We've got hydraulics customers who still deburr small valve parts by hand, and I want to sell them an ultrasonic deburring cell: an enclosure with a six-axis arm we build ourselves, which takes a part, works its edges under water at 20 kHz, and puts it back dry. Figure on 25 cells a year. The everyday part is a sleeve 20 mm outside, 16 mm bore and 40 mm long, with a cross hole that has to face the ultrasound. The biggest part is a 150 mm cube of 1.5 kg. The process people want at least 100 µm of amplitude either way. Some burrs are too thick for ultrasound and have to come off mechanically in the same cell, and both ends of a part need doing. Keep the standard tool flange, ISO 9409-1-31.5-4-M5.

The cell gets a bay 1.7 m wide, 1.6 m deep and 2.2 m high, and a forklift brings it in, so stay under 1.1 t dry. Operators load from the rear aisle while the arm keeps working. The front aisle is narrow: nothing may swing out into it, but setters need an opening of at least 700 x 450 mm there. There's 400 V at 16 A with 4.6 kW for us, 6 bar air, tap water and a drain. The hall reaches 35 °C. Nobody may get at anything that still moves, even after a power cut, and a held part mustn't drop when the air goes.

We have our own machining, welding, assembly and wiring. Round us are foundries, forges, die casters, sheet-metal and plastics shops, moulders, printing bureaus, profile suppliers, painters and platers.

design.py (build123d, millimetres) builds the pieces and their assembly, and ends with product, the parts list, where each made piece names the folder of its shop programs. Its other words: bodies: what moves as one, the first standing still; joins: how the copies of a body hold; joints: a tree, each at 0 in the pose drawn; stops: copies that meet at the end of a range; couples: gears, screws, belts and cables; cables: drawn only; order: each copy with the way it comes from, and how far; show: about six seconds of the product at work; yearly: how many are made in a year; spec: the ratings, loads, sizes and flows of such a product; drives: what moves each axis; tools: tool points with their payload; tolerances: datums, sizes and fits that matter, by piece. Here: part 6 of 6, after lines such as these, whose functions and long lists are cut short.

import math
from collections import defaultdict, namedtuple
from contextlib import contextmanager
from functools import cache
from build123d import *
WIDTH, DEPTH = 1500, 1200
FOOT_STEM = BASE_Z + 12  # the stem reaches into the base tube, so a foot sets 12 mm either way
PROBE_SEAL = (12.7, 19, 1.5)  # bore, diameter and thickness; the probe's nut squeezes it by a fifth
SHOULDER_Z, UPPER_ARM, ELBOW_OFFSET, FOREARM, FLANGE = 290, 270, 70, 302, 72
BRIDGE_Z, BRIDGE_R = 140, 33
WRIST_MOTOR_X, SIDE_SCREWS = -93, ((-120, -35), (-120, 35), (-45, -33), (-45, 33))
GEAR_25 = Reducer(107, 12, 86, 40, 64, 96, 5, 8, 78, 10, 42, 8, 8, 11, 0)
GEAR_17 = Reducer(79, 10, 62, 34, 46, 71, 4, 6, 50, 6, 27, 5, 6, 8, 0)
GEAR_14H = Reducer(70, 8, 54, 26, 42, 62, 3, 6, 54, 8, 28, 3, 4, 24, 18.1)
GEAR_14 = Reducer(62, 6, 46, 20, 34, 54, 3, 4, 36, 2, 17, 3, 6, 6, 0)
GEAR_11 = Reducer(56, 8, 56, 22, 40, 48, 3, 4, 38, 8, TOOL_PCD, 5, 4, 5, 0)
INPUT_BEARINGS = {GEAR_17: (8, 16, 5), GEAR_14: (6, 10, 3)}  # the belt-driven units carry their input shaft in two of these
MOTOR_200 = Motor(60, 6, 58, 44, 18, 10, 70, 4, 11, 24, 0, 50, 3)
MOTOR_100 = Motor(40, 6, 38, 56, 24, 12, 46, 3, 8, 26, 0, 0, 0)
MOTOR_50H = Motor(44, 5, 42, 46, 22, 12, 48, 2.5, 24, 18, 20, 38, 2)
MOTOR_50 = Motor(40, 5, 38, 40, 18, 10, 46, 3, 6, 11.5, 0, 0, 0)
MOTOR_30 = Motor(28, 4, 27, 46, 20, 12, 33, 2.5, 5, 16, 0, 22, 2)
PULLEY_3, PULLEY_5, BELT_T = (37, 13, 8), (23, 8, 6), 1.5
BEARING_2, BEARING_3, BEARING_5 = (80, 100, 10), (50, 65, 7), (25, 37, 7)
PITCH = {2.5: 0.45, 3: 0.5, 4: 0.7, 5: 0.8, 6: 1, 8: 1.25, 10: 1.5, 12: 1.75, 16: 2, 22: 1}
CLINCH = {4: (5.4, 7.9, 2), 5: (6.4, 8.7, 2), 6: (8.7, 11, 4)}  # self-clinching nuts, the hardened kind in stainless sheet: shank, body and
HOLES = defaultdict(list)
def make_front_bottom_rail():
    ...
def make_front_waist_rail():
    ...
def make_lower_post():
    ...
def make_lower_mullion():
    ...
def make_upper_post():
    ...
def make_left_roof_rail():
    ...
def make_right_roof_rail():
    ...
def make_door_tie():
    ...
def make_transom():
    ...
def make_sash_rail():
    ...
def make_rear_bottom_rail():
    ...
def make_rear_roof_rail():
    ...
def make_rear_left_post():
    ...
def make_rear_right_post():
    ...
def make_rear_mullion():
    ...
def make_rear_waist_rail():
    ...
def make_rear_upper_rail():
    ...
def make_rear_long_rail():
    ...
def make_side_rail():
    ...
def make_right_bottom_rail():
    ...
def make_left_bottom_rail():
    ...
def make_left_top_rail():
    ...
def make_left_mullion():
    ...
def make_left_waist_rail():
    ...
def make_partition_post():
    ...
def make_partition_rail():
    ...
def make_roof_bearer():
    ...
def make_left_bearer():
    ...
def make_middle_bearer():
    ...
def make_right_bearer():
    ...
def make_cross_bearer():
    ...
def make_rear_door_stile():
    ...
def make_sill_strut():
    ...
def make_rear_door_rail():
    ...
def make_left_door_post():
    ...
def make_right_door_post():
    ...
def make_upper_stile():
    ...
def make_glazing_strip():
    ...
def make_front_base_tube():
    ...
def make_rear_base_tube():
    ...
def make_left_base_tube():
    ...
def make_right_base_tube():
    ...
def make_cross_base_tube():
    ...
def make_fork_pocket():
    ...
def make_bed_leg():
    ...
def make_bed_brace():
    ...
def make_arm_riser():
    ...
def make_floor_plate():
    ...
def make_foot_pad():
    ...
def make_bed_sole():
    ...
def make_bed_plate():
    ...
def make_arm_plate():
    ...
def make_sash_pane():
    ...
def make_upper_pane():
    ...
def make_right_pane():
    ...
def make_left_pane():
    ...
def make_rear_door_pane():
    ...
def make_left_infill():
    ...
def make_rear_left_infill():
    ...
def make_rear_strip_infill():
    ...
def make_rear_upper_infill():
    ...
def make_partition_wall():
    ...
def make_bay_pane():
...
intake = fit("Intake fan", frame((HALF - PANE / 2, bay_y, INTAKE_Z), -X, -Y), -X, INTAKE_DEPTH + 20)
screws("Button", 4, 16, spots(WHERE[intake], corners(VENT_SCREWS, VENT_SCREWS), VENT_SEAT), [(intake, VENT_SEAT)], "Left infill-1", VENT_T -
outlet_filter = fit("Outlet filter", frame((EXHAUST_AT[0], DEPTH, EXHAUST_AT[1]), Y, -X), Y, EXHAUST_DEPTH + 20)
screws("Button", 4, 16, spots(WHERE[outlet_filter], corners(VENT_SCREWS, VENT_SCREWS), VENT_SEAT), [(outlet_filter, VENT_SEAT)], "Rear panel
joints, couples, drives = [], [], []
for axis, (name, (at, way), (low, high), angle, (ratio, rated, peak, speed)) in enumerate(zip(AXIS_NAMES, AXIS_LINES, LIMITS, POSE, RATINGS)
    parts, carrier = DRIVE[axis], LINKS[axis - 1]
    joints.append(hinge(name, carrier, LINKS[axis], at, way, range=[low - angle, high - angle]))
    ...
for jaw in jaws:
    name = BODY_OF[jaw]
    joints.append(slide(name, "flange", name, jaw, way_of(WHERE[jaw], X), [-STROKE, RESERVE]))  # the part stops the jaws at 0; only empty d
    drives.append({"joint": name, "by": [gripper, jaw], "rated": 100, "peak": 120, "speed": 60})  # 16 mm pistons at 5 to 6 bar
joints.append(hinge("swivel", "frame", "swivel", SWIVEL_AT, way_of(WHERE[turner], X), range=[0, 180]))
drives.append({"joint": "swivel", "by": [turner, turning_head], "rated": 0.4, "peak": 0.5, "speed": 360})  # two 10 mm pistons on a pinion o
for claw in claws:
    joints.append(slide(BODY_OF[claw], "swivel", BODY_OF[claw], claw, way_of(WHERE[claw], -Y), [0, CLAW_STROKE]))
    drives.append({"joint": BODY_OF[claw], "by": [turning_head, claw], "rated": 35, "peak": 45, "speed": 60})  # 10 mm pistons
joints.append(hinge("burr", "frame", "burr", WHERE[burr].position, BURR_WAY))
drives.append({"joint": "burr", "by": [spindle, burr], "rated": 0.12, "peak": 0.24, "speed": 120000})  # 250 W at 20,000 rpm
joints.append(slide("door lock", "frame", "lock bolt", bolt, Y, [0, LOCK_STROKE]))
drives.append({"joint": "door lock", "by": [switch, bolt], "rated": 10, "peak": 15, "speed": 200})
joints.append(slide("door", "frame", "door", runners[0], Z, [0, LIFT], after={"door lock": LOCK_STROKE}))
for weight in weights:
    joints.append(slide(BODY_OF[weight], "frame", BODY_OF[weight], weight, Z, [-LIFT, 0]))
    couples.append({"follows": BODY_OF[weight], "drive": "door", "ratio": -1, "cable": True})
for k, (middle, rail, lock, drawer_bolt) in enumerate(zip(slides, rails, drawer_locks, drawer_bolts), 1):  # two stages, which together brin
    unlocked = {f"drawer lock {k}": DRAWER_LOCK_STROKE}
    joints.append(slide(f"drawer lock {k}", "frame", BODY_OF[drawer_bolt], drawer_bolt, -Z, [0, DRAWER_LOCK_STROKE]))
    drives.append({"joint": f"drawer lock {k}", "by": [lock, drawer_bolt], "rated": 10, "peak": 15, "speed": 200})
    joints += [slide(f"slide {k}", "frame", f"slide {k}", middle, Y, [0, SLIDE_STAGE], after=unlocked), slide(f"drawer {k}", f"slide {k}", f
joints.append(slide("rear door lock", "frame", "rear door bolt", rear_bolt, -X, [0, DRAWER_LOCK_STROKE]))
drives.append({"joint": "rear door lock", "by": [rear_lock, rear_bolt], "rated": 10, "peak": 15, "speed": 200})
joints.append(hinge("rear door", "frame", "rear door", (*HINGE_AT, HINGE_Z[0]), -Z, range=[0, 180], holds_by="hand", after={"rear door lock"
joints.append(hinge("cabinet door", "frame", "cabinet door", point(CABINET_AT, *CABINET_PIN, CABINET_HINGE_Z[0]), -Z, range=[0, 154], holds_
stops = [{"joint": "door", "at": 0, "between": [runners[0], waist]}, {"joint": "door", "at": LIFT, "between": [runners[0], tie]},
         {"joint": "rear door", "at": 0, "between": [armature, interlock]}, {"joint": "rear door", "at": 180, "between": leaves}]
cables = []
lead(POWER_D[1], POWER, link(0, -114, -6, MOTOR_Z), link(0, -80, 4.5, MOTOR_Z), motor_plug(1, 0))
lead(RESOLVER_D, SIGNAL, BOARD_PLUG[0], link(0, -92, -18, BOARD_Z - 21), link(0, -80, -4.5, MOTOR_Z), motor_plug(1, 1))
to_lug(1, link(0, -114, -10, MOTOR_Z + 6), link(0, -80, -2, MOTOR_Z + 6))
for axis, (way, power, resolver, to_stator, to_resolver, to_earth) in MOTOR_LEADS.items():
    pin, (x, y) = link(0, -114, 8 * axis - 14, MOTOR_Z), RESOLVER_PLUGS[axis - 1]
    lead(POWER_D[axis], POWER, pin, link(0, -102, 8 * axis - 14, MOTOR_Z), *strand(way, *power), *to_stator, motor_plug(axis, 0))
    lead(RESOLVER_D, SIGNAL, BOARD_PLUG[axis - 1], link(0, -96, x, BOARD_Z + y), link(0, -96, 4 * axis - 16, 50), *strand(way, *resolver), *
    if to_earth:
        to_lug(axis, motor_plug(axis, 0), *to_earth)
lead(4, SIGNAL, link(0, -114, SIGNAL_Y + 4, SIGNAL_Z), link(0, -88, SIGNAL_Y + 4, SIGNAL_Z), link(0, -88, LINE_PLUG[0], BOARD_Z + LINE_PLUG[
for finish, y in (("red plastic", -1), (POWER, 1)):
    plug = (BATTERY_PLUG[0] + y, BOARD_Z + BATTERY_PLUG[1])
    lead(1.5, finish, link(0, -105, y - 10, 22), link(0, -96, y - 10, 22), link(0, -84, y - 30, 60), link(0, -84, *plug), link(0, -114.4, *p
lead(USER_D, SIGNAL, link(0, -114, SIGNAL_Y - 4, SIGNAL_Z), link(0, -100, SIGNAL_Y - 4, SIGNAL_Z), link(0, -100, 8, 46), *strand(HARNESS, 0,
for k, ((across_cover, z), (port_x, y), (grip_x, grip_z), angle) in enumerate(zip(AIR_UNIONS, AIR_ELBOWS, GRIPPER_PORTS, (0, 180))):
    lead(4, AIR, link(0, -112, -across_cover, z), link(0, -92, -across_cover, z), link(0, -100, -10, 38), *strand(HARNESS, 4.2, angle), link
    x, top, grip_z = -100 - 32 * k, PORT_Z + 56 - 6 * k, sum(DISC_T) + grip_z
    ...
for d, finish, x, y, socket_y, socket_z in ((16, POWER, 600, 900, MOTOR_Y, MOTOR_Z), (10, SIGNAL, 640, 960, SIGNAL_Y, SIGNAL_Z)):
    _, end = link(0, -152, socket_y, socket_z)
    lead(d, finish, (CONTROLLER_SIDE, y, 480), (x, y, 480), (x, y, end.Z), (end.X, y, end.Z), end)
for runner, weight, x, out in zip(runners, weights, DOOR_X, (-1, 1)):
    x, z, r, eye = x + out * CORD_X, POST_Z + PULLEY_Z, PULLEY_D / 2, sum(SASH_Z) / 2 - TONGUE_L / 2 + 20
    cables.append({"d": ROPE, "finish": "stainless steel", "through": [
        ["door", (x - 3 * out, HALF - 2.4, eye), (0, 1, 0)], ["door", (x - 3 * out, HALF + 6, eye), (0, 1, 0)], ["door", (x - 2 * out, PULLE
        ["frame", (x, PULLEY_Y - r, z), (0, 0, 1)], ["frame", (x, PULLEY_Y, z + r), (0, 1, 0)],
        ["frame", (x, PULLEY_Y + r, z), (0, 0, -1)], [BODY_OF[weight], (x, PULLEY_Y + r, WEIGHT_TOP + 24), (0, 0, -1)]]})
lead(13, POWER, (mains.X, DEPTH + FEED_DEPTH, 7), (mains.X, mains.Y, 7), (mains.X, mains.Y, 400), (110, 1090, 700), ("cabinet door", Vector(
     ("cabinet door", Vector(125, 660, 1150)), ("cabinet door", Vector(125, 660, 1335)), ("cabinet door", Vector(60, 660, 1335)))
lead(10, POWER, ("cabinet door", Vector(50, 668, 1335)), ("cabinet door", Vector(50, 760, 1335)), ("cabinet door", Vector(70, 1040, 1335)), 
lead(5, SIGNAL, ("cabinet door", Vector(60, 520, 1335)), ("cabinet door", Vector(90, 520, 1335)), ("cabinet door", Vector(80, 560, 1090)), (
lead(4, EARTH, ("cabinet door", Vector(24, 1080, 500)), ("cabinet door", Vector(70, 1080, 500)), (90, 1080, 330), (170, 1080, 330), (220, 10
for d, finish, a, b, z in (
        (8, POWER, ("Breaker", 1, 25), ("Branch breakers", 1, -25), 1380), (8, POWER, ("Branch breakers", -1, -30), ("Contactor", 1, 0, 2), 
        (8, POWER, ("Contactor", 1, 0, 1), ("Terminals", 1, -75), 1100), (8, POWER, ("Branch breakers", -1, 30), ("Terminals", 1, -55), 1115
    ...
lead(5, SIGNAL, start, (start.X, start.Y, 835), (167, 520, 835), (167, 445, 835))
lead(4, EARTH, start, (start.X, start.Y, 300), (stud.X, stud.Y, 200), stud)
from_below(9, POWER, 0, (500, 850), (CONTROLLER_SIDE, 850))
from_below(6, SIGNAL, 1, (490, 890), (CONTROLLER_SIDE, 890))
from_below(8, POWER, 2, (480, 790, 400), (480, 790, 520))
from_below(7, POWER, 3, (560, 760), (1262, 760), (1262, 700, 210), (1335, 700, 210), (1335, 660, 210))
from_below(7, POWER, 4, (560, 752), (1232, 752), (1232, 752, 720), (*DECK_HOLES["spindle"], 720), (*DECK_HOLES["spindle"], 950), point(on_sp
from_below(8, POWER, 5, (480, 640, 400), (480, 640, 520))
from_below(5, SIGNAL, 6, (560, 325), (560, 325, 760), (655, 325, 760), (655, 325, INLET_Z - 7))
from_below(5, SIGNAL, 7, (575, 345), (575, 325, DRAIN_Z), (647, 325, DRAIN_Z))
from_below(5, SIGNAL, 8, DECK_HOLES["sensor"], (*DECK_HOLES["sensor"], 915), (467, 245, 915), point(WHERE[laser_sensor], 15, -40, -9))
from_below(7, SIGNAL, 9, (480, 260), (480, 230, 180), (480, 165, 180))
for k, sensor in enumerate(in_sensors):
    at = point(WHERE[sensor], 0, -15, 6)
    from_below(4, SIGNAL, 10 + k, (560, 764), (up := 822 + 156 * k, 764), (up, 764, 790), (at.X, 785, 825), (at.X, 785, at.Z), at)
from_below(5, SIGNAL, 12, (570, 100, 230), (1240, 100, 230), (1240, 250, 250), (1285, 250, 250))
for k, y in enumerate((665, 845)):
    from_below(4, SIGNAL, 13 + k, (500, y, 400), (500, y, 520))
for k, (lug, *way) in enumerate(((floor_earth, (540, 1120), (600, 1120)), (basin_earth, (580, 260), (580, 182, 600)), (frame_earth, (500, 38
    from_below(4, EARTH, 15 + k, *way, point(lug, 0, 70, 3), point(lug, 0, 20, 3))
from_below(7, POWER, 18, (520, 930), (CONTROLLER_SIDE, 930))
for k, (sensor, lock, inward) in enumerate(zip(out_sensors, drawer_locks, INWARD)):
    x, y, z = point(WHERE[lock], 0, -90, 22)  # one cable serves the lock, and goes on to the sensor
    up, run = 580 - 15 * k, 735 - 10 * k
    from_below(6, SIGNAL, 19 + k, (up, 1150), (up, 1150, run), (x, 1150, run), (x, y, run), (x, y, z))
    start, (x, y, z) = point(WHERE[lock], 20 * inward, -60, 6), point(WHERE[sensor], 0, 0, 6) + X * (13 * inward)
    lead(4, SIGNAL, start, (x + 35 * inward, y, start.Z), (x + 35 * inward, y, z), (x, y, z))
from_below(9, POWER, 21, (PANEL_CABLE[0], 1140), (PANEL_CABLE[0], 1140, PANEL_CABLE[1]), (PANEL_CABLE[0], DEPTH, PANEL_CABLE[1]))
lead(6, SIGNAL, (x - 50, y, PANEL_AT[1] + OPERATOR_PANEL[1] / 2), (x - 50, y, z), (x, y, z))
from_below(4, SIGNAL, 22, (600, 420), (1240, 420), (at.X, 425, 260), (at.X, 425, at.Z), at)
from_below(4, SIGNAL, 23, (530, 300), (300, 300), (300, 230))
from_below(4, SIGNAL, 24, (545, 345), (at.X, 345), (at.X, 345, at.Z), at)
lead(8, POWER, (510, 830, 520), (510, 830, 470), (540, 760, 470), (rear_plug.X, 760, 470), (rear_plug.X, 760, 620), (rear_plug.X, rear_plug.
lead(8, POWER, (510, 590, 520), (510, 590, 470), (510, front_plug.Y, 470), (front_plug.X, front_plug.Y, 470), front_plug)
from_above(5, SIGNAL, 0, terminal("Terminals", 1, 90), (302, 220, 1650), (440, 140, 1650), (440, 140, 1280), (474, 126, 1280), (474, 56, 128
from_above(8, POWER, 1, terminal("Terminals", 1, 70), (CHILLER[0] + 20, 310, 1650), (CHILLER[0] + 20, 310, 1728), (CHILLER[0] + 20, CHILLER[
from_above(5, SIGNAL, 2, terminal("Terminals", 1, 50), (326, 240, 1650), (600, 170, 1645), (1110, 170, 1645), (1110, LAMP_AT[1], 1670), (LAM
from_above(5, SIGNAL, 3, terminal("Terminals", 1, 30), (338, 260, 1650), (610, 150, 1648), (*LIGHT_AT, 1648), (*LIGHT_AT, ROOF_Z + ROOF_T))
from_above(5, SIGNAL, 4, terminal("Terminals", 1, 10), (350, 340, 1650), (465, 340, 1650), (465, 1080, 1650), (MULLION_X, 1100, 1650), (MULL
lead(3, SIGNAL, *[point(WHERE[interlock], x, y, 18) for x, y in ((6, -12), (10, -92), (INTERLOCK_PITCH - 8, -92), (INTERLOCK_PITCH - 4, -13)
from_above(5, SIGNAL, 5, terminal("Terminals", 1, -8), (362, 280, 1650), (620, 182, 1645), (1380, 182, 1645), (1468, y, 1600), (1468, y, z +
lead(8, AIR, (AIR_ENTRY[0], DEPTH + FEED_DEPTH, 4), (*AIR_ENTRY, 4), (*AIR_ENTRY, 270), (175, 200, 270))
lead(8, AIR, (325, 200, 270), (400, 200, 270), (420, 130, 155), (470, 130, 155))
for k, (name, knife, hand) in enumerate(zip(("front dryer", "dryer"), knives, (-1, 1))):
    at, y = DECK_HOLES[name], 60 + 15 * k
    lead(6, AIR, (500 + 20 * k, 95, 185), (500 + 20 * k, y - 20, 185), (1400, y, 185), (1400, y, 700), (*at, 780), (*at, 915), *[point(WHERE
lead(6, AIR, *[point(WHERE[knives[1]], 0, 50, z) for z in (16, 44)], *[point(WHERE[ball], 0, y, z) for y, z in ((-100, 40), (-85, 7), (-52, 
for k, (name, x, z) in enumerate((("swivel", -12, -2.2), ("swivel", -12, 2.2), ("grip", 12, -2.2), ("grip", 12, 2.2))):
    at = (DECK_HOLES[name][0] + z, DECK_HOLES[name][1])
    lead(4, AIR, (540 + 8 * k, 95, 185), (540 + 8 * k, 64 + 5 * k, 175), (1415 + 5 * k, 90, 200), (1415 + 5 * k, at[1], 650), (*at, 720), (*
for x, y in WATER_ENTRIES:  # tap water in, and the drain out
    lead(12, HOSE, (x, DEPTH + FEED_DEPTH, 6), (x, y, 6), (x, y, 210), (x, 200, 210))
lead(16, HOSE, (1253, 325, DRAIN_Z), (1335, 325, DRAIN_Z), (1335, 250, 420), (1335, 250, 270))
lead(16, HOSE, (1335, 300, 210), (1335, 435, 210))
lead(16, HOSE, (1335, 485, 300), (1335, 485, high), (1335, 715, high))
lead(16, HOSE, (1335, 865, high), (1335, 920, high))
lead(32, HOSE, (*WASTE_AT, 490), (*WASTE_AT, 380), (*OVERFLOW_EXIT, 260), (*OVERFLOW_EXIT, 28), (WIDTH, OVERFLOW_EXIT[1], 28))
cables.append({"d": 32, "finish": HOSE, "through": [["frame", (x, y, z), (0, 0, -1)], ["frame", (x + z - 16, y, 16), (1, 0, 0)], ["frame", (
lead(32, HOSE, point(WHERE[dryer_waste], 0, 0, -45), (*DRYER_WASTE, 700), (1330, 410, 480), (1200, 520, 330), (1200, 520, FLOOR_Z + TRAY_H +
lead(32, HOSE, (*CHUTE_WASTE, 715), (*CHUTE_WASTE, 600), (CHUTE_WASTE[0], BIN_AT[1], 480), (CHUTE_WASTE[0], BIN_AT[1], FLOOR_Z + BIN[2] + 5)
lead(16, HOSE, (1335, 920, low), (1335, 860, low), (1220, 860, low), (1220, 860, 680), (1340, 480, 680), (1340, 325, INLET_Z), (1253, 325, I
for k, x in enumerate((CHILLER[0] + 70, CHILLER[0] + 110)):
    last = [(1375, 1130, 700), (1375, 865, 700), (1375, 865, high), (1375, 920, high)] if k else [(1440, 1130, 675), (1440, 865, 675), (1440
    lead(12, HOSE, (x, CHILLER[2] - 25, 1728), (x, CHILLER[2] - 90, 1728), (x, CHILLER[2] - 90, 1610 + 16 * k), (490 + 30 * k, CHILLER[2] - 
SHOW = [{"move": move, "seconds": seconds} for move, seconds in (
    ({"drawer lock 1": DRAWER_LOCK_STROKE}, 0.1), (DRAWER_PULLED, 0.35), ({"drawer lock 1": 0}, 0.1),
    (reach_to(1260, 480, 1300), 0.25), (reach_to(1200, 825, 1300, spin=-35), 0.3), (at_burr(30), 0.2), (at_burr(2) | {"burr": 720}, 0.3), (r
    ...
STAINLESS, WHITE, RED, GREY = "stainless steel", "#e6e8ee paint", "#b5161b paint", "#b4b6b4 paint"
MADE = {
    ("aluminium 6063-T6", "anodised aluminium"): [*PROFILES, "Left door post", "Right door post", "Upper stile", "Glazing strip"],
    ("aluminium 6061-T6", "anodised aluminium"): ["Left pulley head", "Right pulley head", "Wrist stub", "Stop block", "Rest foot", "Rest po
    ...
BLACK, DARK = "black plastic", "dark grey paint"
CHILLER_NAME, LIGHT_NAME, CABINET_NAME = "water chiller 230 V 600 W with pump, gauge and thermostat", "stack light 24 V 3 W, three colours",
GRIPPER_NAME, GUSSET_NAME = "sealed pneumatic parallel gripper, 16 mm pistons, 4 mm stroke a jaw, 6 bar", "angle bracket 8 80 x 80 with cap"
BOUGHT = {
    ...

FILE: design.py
    "Amber lens": (LIGHT_NAME, "#f0a010 plastic", 25), "Red lens": (LIGHT_NAME, "#e82020 plastic", 25), "Light cap": (LIGHT_NAME, BLACK, 8),
    "Cabinet": (CABINET_NAME, "#b9c0c0 paint", 47000), "Cabinet door": (CABINET_NAME, "#b9c0c0 paint", 20000), "Mounting plate": (CABINET_NAME, "zinc steel", 20000),
    "Intake fan": ("filter fan 255 x 255, 24 V 10 W, 180 m3/h free and 135 m3/h with its outlet filter, IP54, with finger guard", "grey plastic", 1900),
    "Outlet filter": ("louvred outlet filter 255 x 255 with mat, IP54", "grey plastic", 600),
    "Filter fan": ("filter fan 24 V 5 W", BLACK, 450), "Stop button": ("emergency stop button, two channels", "red plastic", 70), "Main switch": ("main switch 400 V 25 A", "#e8c010 plastic", 150),
    "Breaker": ("circuit breaker 400 V 16 A with 30 mA residual current trip, type B, rail clip", "white plastic", 450), "Power supply": ("power supply 24 V 10 A, rail clip", "aluminium", 900),
    "Controller": ("programmable controller 24 V 12 W, rail clip", DARK, 480), "Service router": ("remote service router 24 V 4 W, rail clip", DARK, 250),
    "Safety relay": ("configurable two-channel safety relay 24 V with delayed outputs, rail clip", "#e8c010 plastic", 300), "Contactor": ("contactor 400 V 18 A, coil 24 V, rail clip", DARK, 400),
    "Terminals": ("terminal blocks 2.5 mm2 with earth terminals and 24 V fuses, rail clip", "grey plastic", 490),
    "Blanking plug": ("blanking plug 38", "white plastic", 3),
    **{piece: ("nylon snap bushing " + piece.split()[-1], BLACK, 1) for piece in PLACES if piece.startswith("Cable bushing")}, "Cord grip": ("cord grip for cable 13", BLACK, 6),
    "Air fitting": ("push-in air fitting M5 for tube 4", "chrome", 4), "User socket": ("signal socket, ten poles, M10", "chrome", 15),
    "Bulkhead union": ("push-in bulkhead union M10 x 1 for tube 4", "chrome", 10), "Bulkhead elbow": ("push-in bulkhead elbow M10 x 1 for tube 4", "chrome", 13), "Bulkhead nut": ("lock nut M10 x 1", "chrome", 2),
    "Link earth lug": ("ring terminal M4", "brass", 1), "Rubber buffer": ("rubber buffer 15 x 20 with stud M5", "black rubber", 7), "Stop pad": ("self-adhesive polyurethane pad 25 x 12 x 3", "black rubber", 1),
    "Motor socket": ("keyed power socket, 42 poles and earth, 250 V 10 A", DARK, 120), "Signal socket": ("keyed signal socket, 19 poles", DARK, 35), "Battery": ("lithium battery pack 3.6 V with protection", "#1c3fb0 plastic", 45),
    "Gripper": (GRIPPER_NAME, "#77770f paint", 190), "Gripper jaw": (GRIPPER_NAME, STAINLESS, 30),
    "Pulley axis 3": ("timing pulley HTD 5M, 24 teeth, flatted bore 8", "aluminium", 35), "Pulley axis 5": ("timing pulley HTD 3M, 25 teeth, flatted bore 6", "aluminium", 9),
    "Belt axis 3": ("timing belt HTD 380-5M", "black rubber", 15), "Belt axis 5": ("timing belt HTD 261-3M", "black rubber", 4),
    "Outer ring axis 2": ("ball bearing 6816-2RS", "steel", 90), "Inner ring axis 2": ("ball bearing 6816-2RS", "steel", 60),
    "Outer ring axis 3": ("ball bearing 6810-2RS", "steel", 32), "Inner ring axis 3": ("ball bearing 6810-2RS", "steel", 20),
}
for size, ratio, grams in (("25", 121, 1500), ("17", 101, 680), ("14H", 50, 560), ("14", 51, 300), ("11", 50, 240)):
    sold_as = f"strain wave reducer unit size {size}, {ratio}:1, with cross-roller bearing, lip seal and " + ("input shaft in two ball bearings" if f"Input bearing {size}" in PLACES else "motor flange")
    for part, finish, share in (("Circular spline", "blackened steel", 0.38), ("Output bearing", "blackened steel", 0.24), ("Output seal", "black rubber", 0.002), ("Flexspline", "steel", 0.28), ("Wave generator", "steel", 0.09)):
        BOUGHT[f"{part} {size}"] = (sold_as, finish, math.ceil(grams * share))
    if f"Input bearing {size}" in PLACES:
        BOUGHT[f"Input bearing {size}"] = (sold_as, "steel", {"17": 3.8, "14": 0.8}[size])
for size, watts, grams in (("200W", 200, 1300), ("100W", 100, 700), ("50WH", 50, 560), ("50W", 50, 480), ("30W", 30, 250)):
    for part, finish, share in (("Stator", "black paint", 0.52), ("Rotor", "steel", 0.18), ("Brake", "steel", 0.24), ("Resolver", BLACK, 0.06)):
        BOUGHT[f"{part} {size}"] = (f"AC servo motor 200 V {watts} W{', hollow shaft,' if 'H' in size else ''} with 24 V brake, resolver and keyed sockets", finish, round(grams * share))
STANDARD = {"Foot nut": "ISO4032 M16", "Probe nut": "ISO4032 M12", "Washer M3": "ISO7089 M3", "Flange pin": "ISO2338 5x18", "Dowel": "ISO2338 6x16", "Bridge dowel": "ISO2338 4x12", "Gripper dowel": "ISO2338 3x10",
            "Pulley axle": "ISO2338 8x50", "Standoff": "STANDOFF M3x10",
            "Outer ring axis 5": "BEARING 6805", "Inner ring axis 5": "BEARING 6805"}
for piece in PLACES:
    if piece.startswith("Clinch nut"):
        STANDARD[piece] = "CLINCH " + piece.split()[-1]
    elif " screw M" in piece:
        STANDARD[piece] = {"Cap": "ISO4762", "Button": "ISO7380", "Countersunk": "ISO10642", "Set": "ISO4026"}[piece.split()[0]] + " " + piece.split()[-1]
# Own threads of the fittings: diameter, from z, to z, male
OWN_THREADS = {"Hammer nut": (6, -1.5, -8.5, False), "Levelling foot": (16, 30, FOOT_STEM, True), "Rope terminal": (6, 0, -10, True), "Drawer knob": (6, 0, -8, True),
               "Air fitting": (5, 0, -4, True), "User socket": (10, 0, -4, True), "Stop button": (22, 0, -16, True), "Main switch": (22, 0, -12, True),
               "Panel nut": (22, 0, 6, False), "Laser sensor": (22, 0, 34, True),
               "Basin probe": (12, 0, -24, True), "Converter": (10, 0, -12, True), "Rubber buffer": (5, 0, -5, True),
               "Bulkhead union": (10, 0, -10, True), "Bulkhead elbow": (10, 0, 11, True), "Bulkhead nut": (10, 0, 3, False)}


def threads(piece):
    found = [{"male": False, "d": h.d, "pitch": PITCH[h.d], "from": h.at, "to": xyz(Vector(h.at) - Vector(h.way) * h.depth)} for h in HOLES[piece] if h.kind.startswith("tap")]
    if piece in OWN_THREADS:
        d, z0, z1, male = OWN_THREADS[piece]
        found.append({"male": male, "d": d, "pitch": 1 if piece.startswith("Bulkhead") else PITCH[d], "from": [0, 0, z0], "to": [0, 0, z1]})
    return {"threads": found} if found else {}


pieces = {piece: {"folder": piece.lower().replace(" ", "_"), "material": material, "finish": finish} for (material, finish), names in MADE.items() for piece in names}
pieces |= {piece: {"bought": name, "finish": finish, "grams": grams, **threads(piece)} for piece, (name, finish, grams) in BOUGHT.items()}
pieces |= {piece: {"bought": name} for piece, name in STANDARD.items()}
pieces["Foot pad"] |= threads("Foot pad")
pieces["Hose nipple"]["material"] = pieces["Waste"]["material"] = pieces["Gripper jaw"]["material"] = "stainless steel 304"
for piece in ("Probe nut", "Gripper dowel", "Countersunk screw M3x8", "Button screw M4x8", "Button screw M5x8", "Button screw M5x10", "Button screw M6x10", "Button screw M6x12",
              "Cap screw M8x25"):  # A2, for the basin, the gripper, the deck, the splash guard, the dryer and the tray
    pieces[piece] |= {"material": "stainless steel 304", "finish": STAINLESS}

for d in CLINCH:  # age-hardened, so that they bite into stainless sheet
    pieces[f"Clinch nut M{d}"] |= {"material": "stainless steel 17-4PH", "finish": STAINLESS}
pieces["Sash seal"]["material"] = pieces["Glazing gasket"]["material"] = "rubber EPDM"
pieces["Probe seal"]["material"], pieces["Edge pad"]["material"], pieces["Stop pad"]["material"], pieces["Deck seal"]["material"] = "rubber", "foam", "TPU", "silicone"
for piece in pieces:
    if piece.startswith(("Cable bushing", "Cable gland", "Cord grip", "Blanking plug", "End cap")):
        pieces[piece]["material"] = "PA6"


def copies(piece, shape):
    return [place * shape for place in PLACES[piece]]


if __name__ == "__main__":
    assembly = Compound(children=[
        *copies("Front base tube", make_front_base_tube()),  # Front base tube
        *copies("Left base tube", make_left_base_tube()),  # Left base tube
        *copies("Cross base tube", make_cross_base_tube()),  # Cross base tube
        *copies("Right base tube", make_right_base_tube()),  # Right base tube
        *copies("Rear base tube", make_rear_base_tube()),  # Rear base tube
        *copies("Fork pocket", make_fork_pocket()),  # Fork pocket
        *copies("Foot pad", make_foot_pad()),  # Foot pad
        *copies("Floor plate", make_floor_plate()),  # Floor plate
        *copies("Levelling foot", make_levelling_foot()),  # Levelling foot
        *copies("Foot nut", make_nut(16, 24, 14.8)),  # Foot nut
        *copies("Arm controller", make_arm_controller()),  # Arm controller
        *copies("Pump", make_pump()),  # Pump
        *copies("Filter", make_filter()),  # Filter
        *copies("Heat exchanger", make_heat_exchanger()),  # Heat exchanger
        *copies("Air unit", make_air_unit()),  # Air unit
        *copies("Valve block", make_valve_block()),  # Valve block
        *copies("Water valves", make_water_valves()),  # Water valves
        *copies("Cable bushing 20x8", make_bushing(20, 8, 17)),  # Cable bushing 20x8
        *copies("Earth lug", make_earth_lug()),  # Earth lug
        *copies("Bed sole", make_bed_sole()),  # Bed sole
        *copies("Bed leg", make_bed_leg()),  # Bed leg
        *copies("Bed brace", make_bed_brace()),  # Bed brace
        *copies("Bed plate", make_bed_plate()),  # Bed plate
        *copies("Arm riser", make_arm_riser()),  # Arm riser
        *copies("Arm plate", make_arm_plate()),  # Arm plate
        *copies("Basin trough", make_basin_trough()),  # Basin trough
        *copies("Basin back", make_basin_back()),  # Basin back
        *copies("Basin end", make_basin_end()),  # Basin end
        *copies("Hose nipple", make_hose_nipple()),  # Hose nipple
        *copies("Horn collar", make_horn_collar()),  # Horn collar
        *copies("Long horn collar", make_long_horn_collar()),  # Long horn collar
        *copies("Probe seal", make_ring(*PROBE_SEAL)),  # Probe seal
        *copies("Basin probe", make_basin_probe()),  # Basin probe
        *copies("Probe nut", make_nut(12, 18, 10.8)),  # Probe nut
        *copies("Horn guard", make_horn_guard()),  # Horn guard
        *copies("Node gasket", make_node_gasket()),  # Node gasket
        *copies("Horn", make_horn()),  # Horn
        *copies("Clamp ring", make_clamp_ring()),  # Clamp ring
        *copies("Converter", make_converter()),  # Converter
        *copies("Clinch nut M6", make_clinch_nut(6)),  # Clinch nut M6
        *copies("Partition post", make_partition_post()),  # Partition post
        *copies("Partition rail", make_partition_rail()),  # Partition rail
        *copies("Partition wall", make_partition_wall()),  # Partition wall
        *copies("Edge pad", make_edge_pad()),  # Edge pad
        *copies("Hammer nut", make_hammer_nut()),  # Hammer nut
        *copies("Generator", make_generator()),  # Generator
        *copies("Rear bottom rail", make_rear_bottom_rail()),  # Rear bottom rail
        *copies("Rear mullion", make_rear_mullion()),  # Rear mullion
        *copies("Rear waist rail", make_rear_waist_rail()),  # Rear waist rail
        *copies("Rear upper rail", make_rear_upper_rail()),  # Rear upper rail
        *copies("Rear long rail", make_rear_long_rail()),  # Rear long rail
        *copies("Rear left infill", make_rear_left_infill()),  # Rear left infill
        *copies("Rear strip infill", make_rear_strip_infill()),  # Rear strip infill
        *copies("Rear upper infill", make_rear_upper_infill()),  # Rear upper infill
        *copies("Rear left post", make_rear_left_post()),  # Rear left post
        *copies("Rear right post", make_rear_right_post()),  # Rear right post
        *copies("Front bottom rail", make_front_bottom_rail()),  # Front bottom rail
        *copies("Left bottom rail", make_left_bottom_rail()),  # Left bottom rail
        *copies("Right bottom rail", make_right_bottom_rail()),  # Right bottom rail
        *copies("Lower post", make_lower_post()),  # Lower post
        *copies("Lower mullion", make_lower_mullion()),  # Lower mullion
        *copies("Left mullion", make_left_mullion()),  # Left mullion
        *copies("Left infill", make_left_infill()),  # Left infill
        *copies("Front waist rail", make_front_waist_rail()),  # Front waist rail
        *copies("Upper post", make_upper_post()),  # Upper post
        *copies("Left door post", make_left_door_post()),  # Left door post
        *copies("Right door post", make_right_door_post()),  # Right door post
        *copies("Angle bracket", make_angle_bracket()),  # Angle bracket
        *copies("Left waist rail", make_left_waist_rail()),  # Left waist rail
        *copies("Cross bearer", make_cross_bearer()),  # Cross bearer
        *copies("Middle bearer", make_middle_bearer()),  # Middle bearer
        *copies("Left bearer", make_left_bearer()),  # Left bearer
        *copies("Right bearer", make_right_bearer()),  # Right bearer
        *copies("Side rail", make_side_rail()),  # Side rail
        *copies("Chip chute", make_chip_chute()),  # Chip chute
        *copies("Chute cheek", make_chute_cheek()),  # Chute cheek
        *copies("Deck", make_deck()),  # Deck
        *copies("Clinch nut M5", make_clinch_nut(5)),  # Clinch nut M5
        *copies("Cable bushing 14x3", make_bushing(14, 3, 11, 10)),  # Cable bushing 14x3
        *copies("Guard angle", make_guard_angle()),  # Guard angle
        *copies("Splash guard", make_splash_guard()),  # Splash guard
        *copies("Dryer shield", make_dryer_shield()),  # Dryer shield
        *copies("Shield foot", make_shield_foot()),  # Shield foot
        *copies("Ball nozzle", make_ball_nozzle()),  # Ball nozzle
        *copies("Rest foot", make_rest_foot()),  # Rest foot
        *copies("Rest post", make_rest_post()),  # Rest post
        *copies("Air nozzle", make_air_nozzle()),  # Air nozzle
        *copies("Clinch nut M4", make_clinch_nut(4)),  # Clinch nut M4
        *copies("Spindle bracket", make_spindle_bracket()),  # Spindle bracket
        *copies("Spindle", make_spindle()),  # Spindle
        *copies("Spindle nose", make_spindle_nose()),  # Spindle nose
        *copies("Turner leg", make_turner_leg()),  # Turner leg
        *copies("Turning unit", make_turning_unit()),  # Turning unit
        *copies("Sensor foot", make_sensor_foot()),  # Sensor foot
        *copies("Sensor post", make_sensor_post()),  # Sensor post
        *copies("Laser sensor", make_laser_sensor()),  # Laser sensor
        *copies("Slide track", make_slide_track()),  # Slide track
        *copies("Slide rail", make_slide_rail()),  # Slide rail
        *copies("Drawer sensor", make_drawer_sensor()),  # Drawer sensor

        *copies("Feed box", make_feed_box()),  # Feed box
        *copies("Feed box lid", make_feed_box_lid()),  # Feed box lid
        *copies("Drawer", make_drawer()),  # Drawer
        *copies("Drawer knob", make_drawer_knob()),  # Drawer knob
        *copies("Pallet", make_pallet()),  # Pallet
        *copies("Dowel", make_pin(6, 0, 16)),  # Dowel
        *copies("Arm base", make_arm_base()),  # Arm base
        *copies("Base cover", make_base_cover()),  # Base cover
        *copies("Standoff", make_ring(3, 4.2, 10)),  # Standoff
        *copies("Resolver board", make_resolver_board()),  # Resolver board
        *copies("Battery", make_battery()),  # Battery
        *copies("Motor socket", make_arm_socket("Motor socket")),  # Motor socket
        *copies("Signal socket", make_arm_socket("Signal socket")),  # Signal socket
        *copies("Air fitting", make_air_fitting()),  # Air fitting
        *copies("Circular spline 25", make_circular_spline("Circular spline 25", GEAR_25, MOTOR_200)),  # Circular spline 25
        *copies("Output bearing 25", make_output_bearing("Output bearing 25", GEAR_25)),  # Output bearing 25
        *copies("Output seal 25", make_output_seal(GEAR_25)),  # Output seal 25
        *copies("Flexspline 25", make_flexspline("Flexspline 25", GEAR_25)),  # Flexspline 25
        *copies("Wave generator 25", make_wave_generator("Wave generator 25", GEAR_25)),  # Wave generator 25
        *copies("Stator 200W", make_stator("Stator 200W", MOTOR_200)),  # Stator 200W
        *copies("Brake 200W", make_brake(MOTOR_200)),  # Brake 200W
        *copies("Resolver 200W", make_resolver(MOTOR_200)),  # Resolver 200W
        *copies("Rotor 200W", make_rotor(MOTOR_200)),  # Rotor 200W
        *copies("Swing plate", make_swing_plate()),  # Swing plate
        *copies("Swing housing", make_swing_housing()),  # Swing housing
        *copies("Outer ring axis 2", make_bearing_ring(BEARING_2, True)),  # Outer ring axis 2
        *copies("Inner ring axis 2", make_bearing_ring(BEARING_2, False)),  # Inner ring axis 2
        *copies("Lower arm", make_lower_arm()),  # Lower arm
        *copies("Circular spline 17", make_circular_spline("Circular spline 17", GEAR_17)),  # Circular spline 17
        *copies("Output bearing 17", make_output_bearing("Output bearing 17", GEAR_17)),  # Output bearing 17
        *copies("Output seal 17", make_output_seal(GEAR_17)),  # Output seal 17
        *copies("Flexspline 17", make_flexspline("Flexspline 17", GEAR_17)),  # Flexspline 17
        *copies("Wave generator 17", make_input_shaft(GEAR_17, 16)),  # Wave generator 17
        *copies("Stator 100W", make_stator("Stator 100W", MOTOR_100)),  # Stator 100W
        *copies("Brake 100W", make_brake(MOTOR_100)),  # Brake 100W
        *copies("Resolver 100W", make_resolver(MOTOR_100)),  # Resolver 100W
        *copies("Rotor 100W", make_rotor(MOTOR_100)),  # Rotor 100W
        *copies("Washer M3", make_ring(3.2, 7, 0.5)),  # Washer M3
        *copies("Pulley axis 3", make_pulley("Pulley axis 3", PULLEY_3)),  # Pulley axis 3
        *copies("Belt axis 3", make_belt(PULLEY_3, UPPER_ARM - BRIDGE_Z)),  # Belt axis 3
        *copies("Elbow housing", make_elbow_housing()),  # Elbow housing
        *copies("Outer ring axis 3", make_bearing_ring(BEARING_3, True)),  # Outer ring axis 3
        *copies("Inner ring axis 3", make_bearing_ring(BEARING_3, False)),  # Inner ring axis 3
        *copies("Lower arm plate", make_lower_arm_plate()),  # Lower arm plate
        *copies("Lower arm cover", make_lower_arm_cover()),  # Lower arm cover
        *copies("Circular spline 14H", make_circular_spline("Circular spline 14H", GEAR_14H, MOTOR_50H)),  # Circular spline 14H
        *copies("Output bearing 14H", make_output_bearing("Output bearing 14H", GEAR_14H)),  # Output bearing 14H
        *copies("Output seal 14H", make_output_seal(GEAR_14H)),  # Output seal 14H
        *copies("Flexspline 14H", make_flexspline("Flexspline 14H", GEAR_14H)),  # Flexspline 14H
        *copies("Wave generator 14H", make_wave_generator("Wave generator 14H", GEAR_14H)),  # Wave generator 14H
        *copies("Stator 50WH", make_stator("Stator 50WH", MOTOR_50H)),  # Stator 50WH
        *copies("Brake 50WH", make_brake(MOTOR_50H)),  # Brake 50WH
        *copies("Resolver 50WH", make_resolver(MOTOR_50H)),  # Resolver 50WH
        *copies("Rotor 50WH", make_rotor(MOTOR_50H)),  # Rotor 50WH
        *copies("Wrist body", make_wrist_body()),  # Wrist body
        *copies("Cable tube", make_cable_tube()),  # Cable tube
        *copies("Blanking plug", make_blanking_plug()),  # Blanking plug
        *copies("Stator 50W", make_stator("Stator 50W", MOTOR_50)),  # Stator 50W
        *copies("Brake 50W", make_brake(MOTOR_50)),  # Brake 50W
        *copies("Resolver 50W", make_resolver(MOTOR_50)),  # Resolver 50W
        *copies("Rotor 50W", make_rotor(MOTOR_50)),  # Rotor 50W
        *copies("Tilt housing", make_tilt_housing()),  # Tilt housing
        *copies("Outer ring axis 5", make_bearing_ring(BEARING_5, True)),  # Outer ring axis 5
        *copies("Inner ring axis 5", make_bearing_ring(BEARING_5, False)),  # Inner ring axis 5
        *copies("Circular spline 14", make_circular_spline("Circular spline 14", GEAR_14)),  # Circular spline 14
        *copies("Output bearing 14", make_output_bearing("Output bearing 14", GEAR_14)),  # Output bearing 14
        *copies("Output seal 14", make_output_seal(GEAR_14)),  # Output seal 14
        *copies("Flexspline 14", make_flexspline("Flexspline 14", GEAR_14)),  # Flexspline 14
        *copies("Wave generator 14", make_input_shaft(GEAR_14, 8.5)),  # Wave generator 14
        *copies("Wrist stub", make_wrist_stub()),  # Wrist stub
        *copies("Pulley axis 5", make_pulley("Pulley axis 5", PULLEY_5)),  # Pulley axis 5
        *copies("Belt axis 5", make_belt(PULLEY_5, -WRIST_MOTOR_X)),  # Belt axis 5
        *copies("Wrist cover", make_wrist_cover()),  # Wrist cover
        *copies("User socket", make_user_socket()),  # User socket
        *copies("Circular spline 11", make_circular_spline("Circular spline 11", GEAR_11, MOTOR_30)),  # Circular spline 11
        *copies("Output bearing 11", make_output_bearing("Output bearing 11", GEAR_11)),  # Output bearing 11
        *copies("Output seal 11", make_output_seal(GEAR_11)),  # Output seal 11
        *copies("Flexspline 11", make_flexspline("Flexspline 11", GEAR_11)),  # Flexspline 11
        *copies("Wave generator 11", make_wave_generator("Wave generator 11", GEAR_11)),  # Wave generator 11
        *copies("Stator 30W", make_stator("Stator 30W", MOTOR_30)),  # Stator 30W
        *copies("Brake 30W", make_brake(MOTOR_30)),  # Brake 30W
        *copies("Resolver 30W", make_resolver(MOTOR_30)),  # Resolver 30W
        *copies("Rotor 30W", make_rotor(MOTOR_30)),  # Rotor 30W
        *copies("Tilt cover", make_tilt_cover()),  # Tilt cover
        *copies("Housing cover", make_housing_cover()),  # Housing cover
        *copies("Flange pin", make_pin(5, 0, 18)),  # Flange pin
        *copies("Tool disc", make_tool_disc()),  # Tool disc
        *copies("Gripper", make_gripper()),  # Gripper
        *copies("Gripper jaw", make_gripper_jaw()),  # Gripper jaw
        *copies("Gripper disc", make_gripper_disc()),  # Gripper disc
        *copies("Finger", make_finger()),  # Finger
        *copies("Cabinet", make_cabinet()),  # Cabinet
        *copies("Cord grip", make_bushing(20, 2, 13, 12)),  # Cord grip
        *copies("Mounting plate", make_mounting_plate()),  # Mounting plate
        *copies("Spindle drive", make_device("Spindle drive")),  # Spindle drive
        *copies("Terminals", make_device("Terminals")),  # Terminals
        *copies("Contactor", make_device("Contactor")),  # Contactor
        *copies("Safety relay", make_device("Safety relay")),  # Safety relay
        *copies("Service router", make_device("Service router")),  # Service router
        *copies("Controller", make_device("Controller")),  # Controller
        *copies("Power supply", make_device("Power supply")),  # Power supply
        *copies("Branch breakers", make_device("Branch breakers")),  # Branch breakers
        *copies("Breaker", make_device("Breaker")),  # Breaker
        *copies("Filter fan", make_filter_fan()),  # Filter fan
        *copies("Intake fan", make_intake_fan()),  # Intake fan
        *copies("Outlet filter", make_outlet_filter()),  # Outlet filter
        *copies("Cabinet door", make_cabinet_door()),  # Cabinet door
        *copies("Stop button", make_stop_button()),  # Stop button
        *copies("Panel nut", make_ring(22, 29, 6)),  # Panel nut
        *copies("Main switch", make_main_switch()),  # Main switch
        *copies("Transom", make_transom()),  # Transom
        *copies("Upper stile", make_upper_stile()),  # Upper stile
        *copies("Upper pane", make_upper_pane()),  # Upper pane
        *copies("Door tie", make_door_tie()),  # Door tie
        *copies("Door switch", make_door_switch()),  # Door switch
        *copies("Sash rail", make_sash_rail()),  # Sash rail
        *copies("Sash pane", make_sash_pane()),  # Sash pane
        *copies("Sash runner", make_sash_runner()),  # Sash runner
        *copies("Rope stop", make_ring(3, 6, 4.8)),  # Rope stop
        *copies("Door actuator", make_door_actuator()),  # Door actuator
        *copies("Bow handle", make_bow_handle()),  # Bow handle
        *copies("Counterweight", make_counterweight()),  # Counterweight
        *copies("Rope terminal", make_rope_terminal()),  # Rope terminal
        *copies("Left pulley head", make_left_pulley_head()),  # Left pulley head
        *copies("Rope pulley", make_rope_pulley()),  # Rope pulley
        *copies("Pulley axle", make_pin(8, 0, 50)),  # Pulley axle
        *copies("Right pulley head", make_right_pulley_head()),  # Right pulley head
        *copies("Left pane", make_left_pane()),  # Left pane
        *copies("Right pane", make_right_pane()),  # Right pane
        *copies("Left roof rail", make_left_roof_rail()),  # Left roof rail
        *copies("Right roof rail", make_right_roof_rail()),  # Right roof rail
        *copies("Rear roof rail", make_rear_roof_rail()),  # Rear roof rail
        *copies("Left top rail", make_left_top_rail()),  # Left top rail
        *copies("Gusset", make_gusset()),  # Gusset
        *copies("Gusset cap", make_gusset_cap()),  # Gusset cap
        *copies("Bay pane", make_bay_pane()),  # Bay pane
        *copies("Corner pane", make_corner_pane()),  # Corner pane
        *copies("Rear door stile", make_rear_door_stile()),  # Rear door stile
        *copies("Rear door apron", make_rear_door_apron()),  # Rear door apron
        *copies("Rear door rail", make_rear_door_rail()),  # Rear door rail
        *copies("Sill strut", make_sill_strut()),  # Sill strut
        *copies("Floor flag", make_floor_flag()),  # Floor flag
        *copies("Rear door pane", make_rear_door_pane()),  # Rear door pane
        *copies("Armature", make_armature()),  # Armature
        *copies("Hinge post leaf", make_hinge_post_leaf()),  # Hinge post leaf
        *copies("Hinge door leaf", make_hinge_door_leaf()),  # Hinge door leaf
        *copies("Interlock", make_interlock()),  # Interlock
        *copies("Lock plate", make_lock_plate()),  # Lock plate
        *copies("Lock strike", make_lock_strike()),  # Lock strike
        *copies("Rear door lock", make_rear_door_lock()),  # Rear door lock
        *copies("Rear door bolt", make_rear_door_bolt()),  # Rear door bolt
        *copies("Roof", make_roof()),  # Roof
        *copies("Chiller", make_chiller()),  # Chiller
        *copies("Chiller core", make_chiller_core()),  # Chiller core
        *copies("Chiller gauge", make_chiller_gauge()),  # Chiller gauge
        *copies("Chiller display", make_chiller_display()),  # Chiller display
        *copies("Light foot", make_light_foot()),  # Light foot
        *copies("Green lens", make_light_tier(LENS_H)),  # Green lens
        *copies("Amber lens", make_light_tier(LENS_H)),  # Amber lens
        *copies("Red lens", make_light_tier(LENS_H)),  # Red lens
        *copies("Light cap", make_light_tier(8)),  # Light cap
        *copies("Lamp", make_lamp()),  # Lamp
        *copies("Cable bushing 20x3", make_bushing(20, 3, 17)),  # Cable bushing 20x3
        *copies("Latch keeper", make_latch_keeper()),  # Latch keeper
        *copies("Bay panel", make_bay_panel()),  # Bay panel
        *copies("Latch plate", make_latch_plate()),  # Latch plate
        *copies("Latch grip", make_latch_grip()),  # Latch grip
        *copies("Front panel", make_front_panel()),  # Front panel
        *copies("Side panel", make_side_panel()),  # Side panel
        *copies("Input bearing 17", make_ring(*INPUT_BEARINGS[GEAR_17])),  # Input bearing 17
        *copies("Input bearing 14", make_ring(*INPUT_BEARINGS[GEAR_14])),  # Input bearing 14
        *copies("Bridge dowel", make_pin(4, 0, 12)),  # Bridge dowel
        *copies("Gripper dowel", make_pin(3, 0, 10)),  # Gripper dowel
        *copies("Bulkhead nut", make_nut(10, 14, 3)),  # Bulkhead nut
        *copies("Link earth lug", make_link_earth_lug()),  # Link earth lug
        *copies("Stop block", make_stop_block()),  # Stop block
        *copies("Stop pad", make_stop_pad()),  # Stop pad
        *copies("Bulkhead union", make_bulkhead_union()),  # Bulkhead union
        *copies("Rubber buffer", make_rubber_buffer()),  # Rubber buffer
        *copies("Bulkhead elbow", make_bulkhead_elbow()),  # Bulkhead elbow
        *copies("Cable bushing 38x8", make_bushing(38, 8, 34)),  # Cable bushing 38x8
        *copies("Drip cover", make_drip_cover()),  # Drip cover
        *copies("Chip bin", make_chip_bin()),  # Chip bin
        *copies("Leak sensor", make_leak_sensor()),  # Leak sensor
        *copies("Waste", make_waste()),  # Waste
        *copies("Standpipe", make_standpipe()),  # Standpipe
        *copies("Drawer rail", make_drawer_rail()),  # Drawer rail
        *copies("Long drawer rail", make_long_drawer_rail()),  # Long drawer rail
        *copies("Drawer guard", make_drawer_guard()),  # Drawer guard
        *copies("Turning claw", make_turning_claw()),  # Turning claw
        *copies("Turning head", make_turning_head()),  # Turning head
        *copies("Slide middle", make_slide_middle()),  # Slide middle
        *copies("Back cable entry", make_back_cable_entry()),  # Back cable entry
        *copies("Top cable entry", make_top_cable_entry()),  # Top cable entry
        *copies("Sash seal", make_sash_seal()),  # Sash seal
        *copies("Glazing gasket", make_glazing_gasket()),  # Glazing gasket
        *copies("Lock bolt", make_lock_bolt()),  # Lock bolt
        *copies("Stop box", make_stop_box()),  # Stop box
        *copies("Stop knob", make_stop_knob()),  # Stop knob
        *copies("Glazing strip", make_glazing_strip()),  # Glazing strip
        *copies("Roof bearer", make_roof_bearer()),  # Roof bearer
        *copies("Operator panel", make_operator_panel()),  # Operator panel
        *copies("Roof rib", make_roof_rib()),  # Roof rib
        *copies("End cap", make_end_cap()),  # End cap
        *copies("Rear panel", make_rear_panel()),  # Rear panel
        *copies("Upright filler", make_upright_filler()),  # Upright filler
        *copies("Top filler", make_top_filler()),  # Top filler
        *copies("Drip tray", make_drip_tray()),  # Drip tray
        *copies("Tray end", make_tray_end()),  # Tray end
        *copies("Generator hood", make_generator_hood()),  # Generator hood
        *copies("Deck seal", make_deck_seal()),  # Deck seal
        *copies("Drawer flag", make_drawer_flag()),  # Drawer flag
        *copies("Drawer lock", make_drawer_lock()),  # Drawer lock
        *copies("Drawer bolt", make_drawer_bolt()),  # Drawer bolt
        *copies("Holding valve", make_holding_valve()),  # Holding valve
        *copies("Cable gland", make_cable_gland()),  # Cable gland
        *copies("Pump relay", make_device("Pump relay")),  # Pump relay
        *copies("Standstill monitor", make_device("Standstill monitor")),  # Standstill monitor
        *copies("Button screw M6x10", make_button_screw(6, 10)),  # Button screw M6x10
        *copies("Cap screw M8x20", make_cap_screw(8, 20)),  # Cap screw M8x20
        *copies("Cap screw M5x16", make_cap_screw(5, 16)),  # Cap screw M5x16
        *copies("Countersunk screw M8x45", make_countersunk_screw(8, 45)),  # Countersunk screw M8x45
        *copies("Cap screw M8x25", make_cap_screw(8, 25)),  # Cap screw M8x25
        *copies("Button screw M6x12", make_button_screw(6, 12)),  # Button screw M6x12

        *copies("Cap screw M8x70", make_cap_screw(8, 70)),  # Cap screw M8x70
        *copies("Countersunk screw M8x40", make_countersunk_screw(8, 40)),  # Countersunk screw M8x40
        *copies("Button screw M6x16", make_button_screw(6, 16)),  # Button screw M6x16
        *copies("Countersunk screw M6x35", make_countersunk_screw(6, 35)),  # Countersunk screw M6x35
        *copies("Button screw M5x8", make_button_screw(5, 8)),  # Button screw M5x8
        *copies("Button screw M5x10", make_button_screw(5, 10)),  # Button screw M5x10
        *copies("Button screw M4x8", make_button_screw(4, 8)),  # Button screw M4x8
        *copies("Button screw M5x12", make_button_screw(5, 12)),  # Button screw M5x12
        *copies("Cap screw M6x16", make_cap_screw(6, 16)),  # Cap screw M6x16
        *copies("Button screw M4x10", make_button_screw(4, 10)),  # Button screw M4x10
        *copies("Cap screw M4x12", make_cap_screw(4, 12)),  # Cap screw M4x12
        *copies("Cap screw M5x20", make_cap_screw(5, 20)),  # Cap screw M5x20
        *copies("Cap screw M3x6", make_cap_screw(3, 6)),  # Cap screw M3x6
        *copies("Cap screw M6x20", make_cap_screw(6, 20)),  # Cap screw M6x20
        *copies("Cap screw M8x16", make_cap_screw(8, 16)),  # Cap screw M8x16
        *copies("Cap screw M4x16", make_cap_screw(4, 16)),  # Cap screw M4x16
        *copies("Cap screw M3x12", make_cap_screw(3, 12)),  # Cap screw M3x12
        *copies("Set screw M4x12", make_pin(4, -12, 0)),  # Set screw M4x12
        *copies("Cap screw M2.5x10", make_cap_screw(2.5, 10)),  # Cap screw M2.5x10
        *copies("Cap screw M3x14", make_cap_screw(3, 14)),  # Cap screw M3x14
        *copies("Cap screw M3x10", make_cap_screw(3, 10)),  # Cap screw M3x10
        *copies("Cap screw M3x8", make_cap_screw(3, 8)),  # Cap screw M3x8
        *copies("Set screw M3x8", make_pin(3, -8, 0)),  # Set screw M3x8
        *copies("Cap screw M2.5x8", make_cap_screw(2.5, 8)),  # Cap screw M2.5x8
        *copies("Cap screw M3x20", make_cap_screw(3, 20)),  # Cap screw M3x20
        *copies("Cap screw M3x16", make_cap_screw(3, 16)),  # Cap screw M3x16
        *copies("Button screw M3x8", make_button_screw(3, 8)),  # Button screw M3x8
        *copies("Cap screw M5x10", make_cap_screw(5, 10)),  # Cap screw M5x10
        *copies("Cap screw M4x8", make_cap_screw(4, 8)),  # Cap screw M4x8
        *copies("Cap screw M10x30", make_cap_screw(10, 30)),  # Cap screw M10x30
        *copies("Button screw M8x10", make_button_screw(8, 10)),  # Button screw M8x10
        *copies("Cap screw M6x12", make_cap_screw(6, 12)),  # Cap screw M6x12
        *copies("Button screw M4x16", make_button_screw(4, 16)),  # Button screw M4x16
        *copies("Countersunk screw M8x25", make_countersunk_screw(8, 25)),  # Countersunk screw M8x25
        *copies("Cap screw M8x90", make_cap_screw(8, 90)),  # Cap screw M8x90
        *copies("Countersunk screw M6x16", make_countersunk_screw(6, 16)),  # Countersunk screw M6x16
        *copies("Button screw M8x20", make_button_screw(8, 20)),  # Button screw M8x20
        *copies("Button screw M4x6", make_button_screw(4, 6)),  # Button screw M4x6
        *copies("Countersunk screw M5x30", make_countersunk_screw(5, 30)),  # Countersunk screw M5x30
        *copies("Set screw M4x3", make_pin(4, -3, 0)),  # Set screw M4x3
        *copies("Cap screw M8x12", make_cap_screw(8, 12)),  # Cap screw M8x12
        *copies("Cap screw M5x8", make_cap_screw(5, 8)),  # Cap screw M5x8
        *copies("Set screw M3x3", make_pin(3, -3, 0)),  # Set screw M3x3
        *copies("Set screw M5x16", make_pin(5, -16, 0)),  # Set screw M5x16
        *copies("Button screw M4x12", make_button_screw(4, 12)),  # Button screw M4x12
        *copies("Cap screw M5x12", make_cap_screw(5, 12)),  # Cap screw M5x12
        *copies("Countersunk screw M3x8", make_countersunk_screw(3, 8)),  # Countersunk screw M3x8
        *copies("Countersunk screw M4x10", make_countersunk_screw(4, 10)),  # Countersunk screw M4x10
    ])

product = {
    "name": "Ultrasonic deburring cell with a six-axis arm",
    "yearly": 25,
    "pieces": pieces,
    "bodies": {body: [copy for copy in BODY_OF if BODY_OF[copy] == body] for body in dict.fromkeys(BODY_OF.values())},
    "joins": JOINS,
    "joints": joints,
    "stops": stops,
    "couples": couples,
    "drives": drives,
    "tools": [{"on": gripper, "at": xyz(TOOL_POINT), "payload_kg": 1.5}],  # the cell's largest part; the bare arm is rated for 3 kg at its flange
    "tolerances": {"together": [["Lower arm", "Lower arm plate"]]},  # the bridge's two dowel holes are reamed through the plate, with both journals in their bearings
    "cables": cables,
    "order": ORDER,
    "show": SHOW,
    "spec": {"size": [WIDTH, 1350, None], "grams": 930000, "volts": 400, "watts": 4600,
             "flows": [{"of": "water", "bar": 0.03, "in": xyz(point(ports[2][1], 0, 0, 25)), "out": xyz(point(ports[3][1], 0, 0, 25)), "bore": 9}]},
}
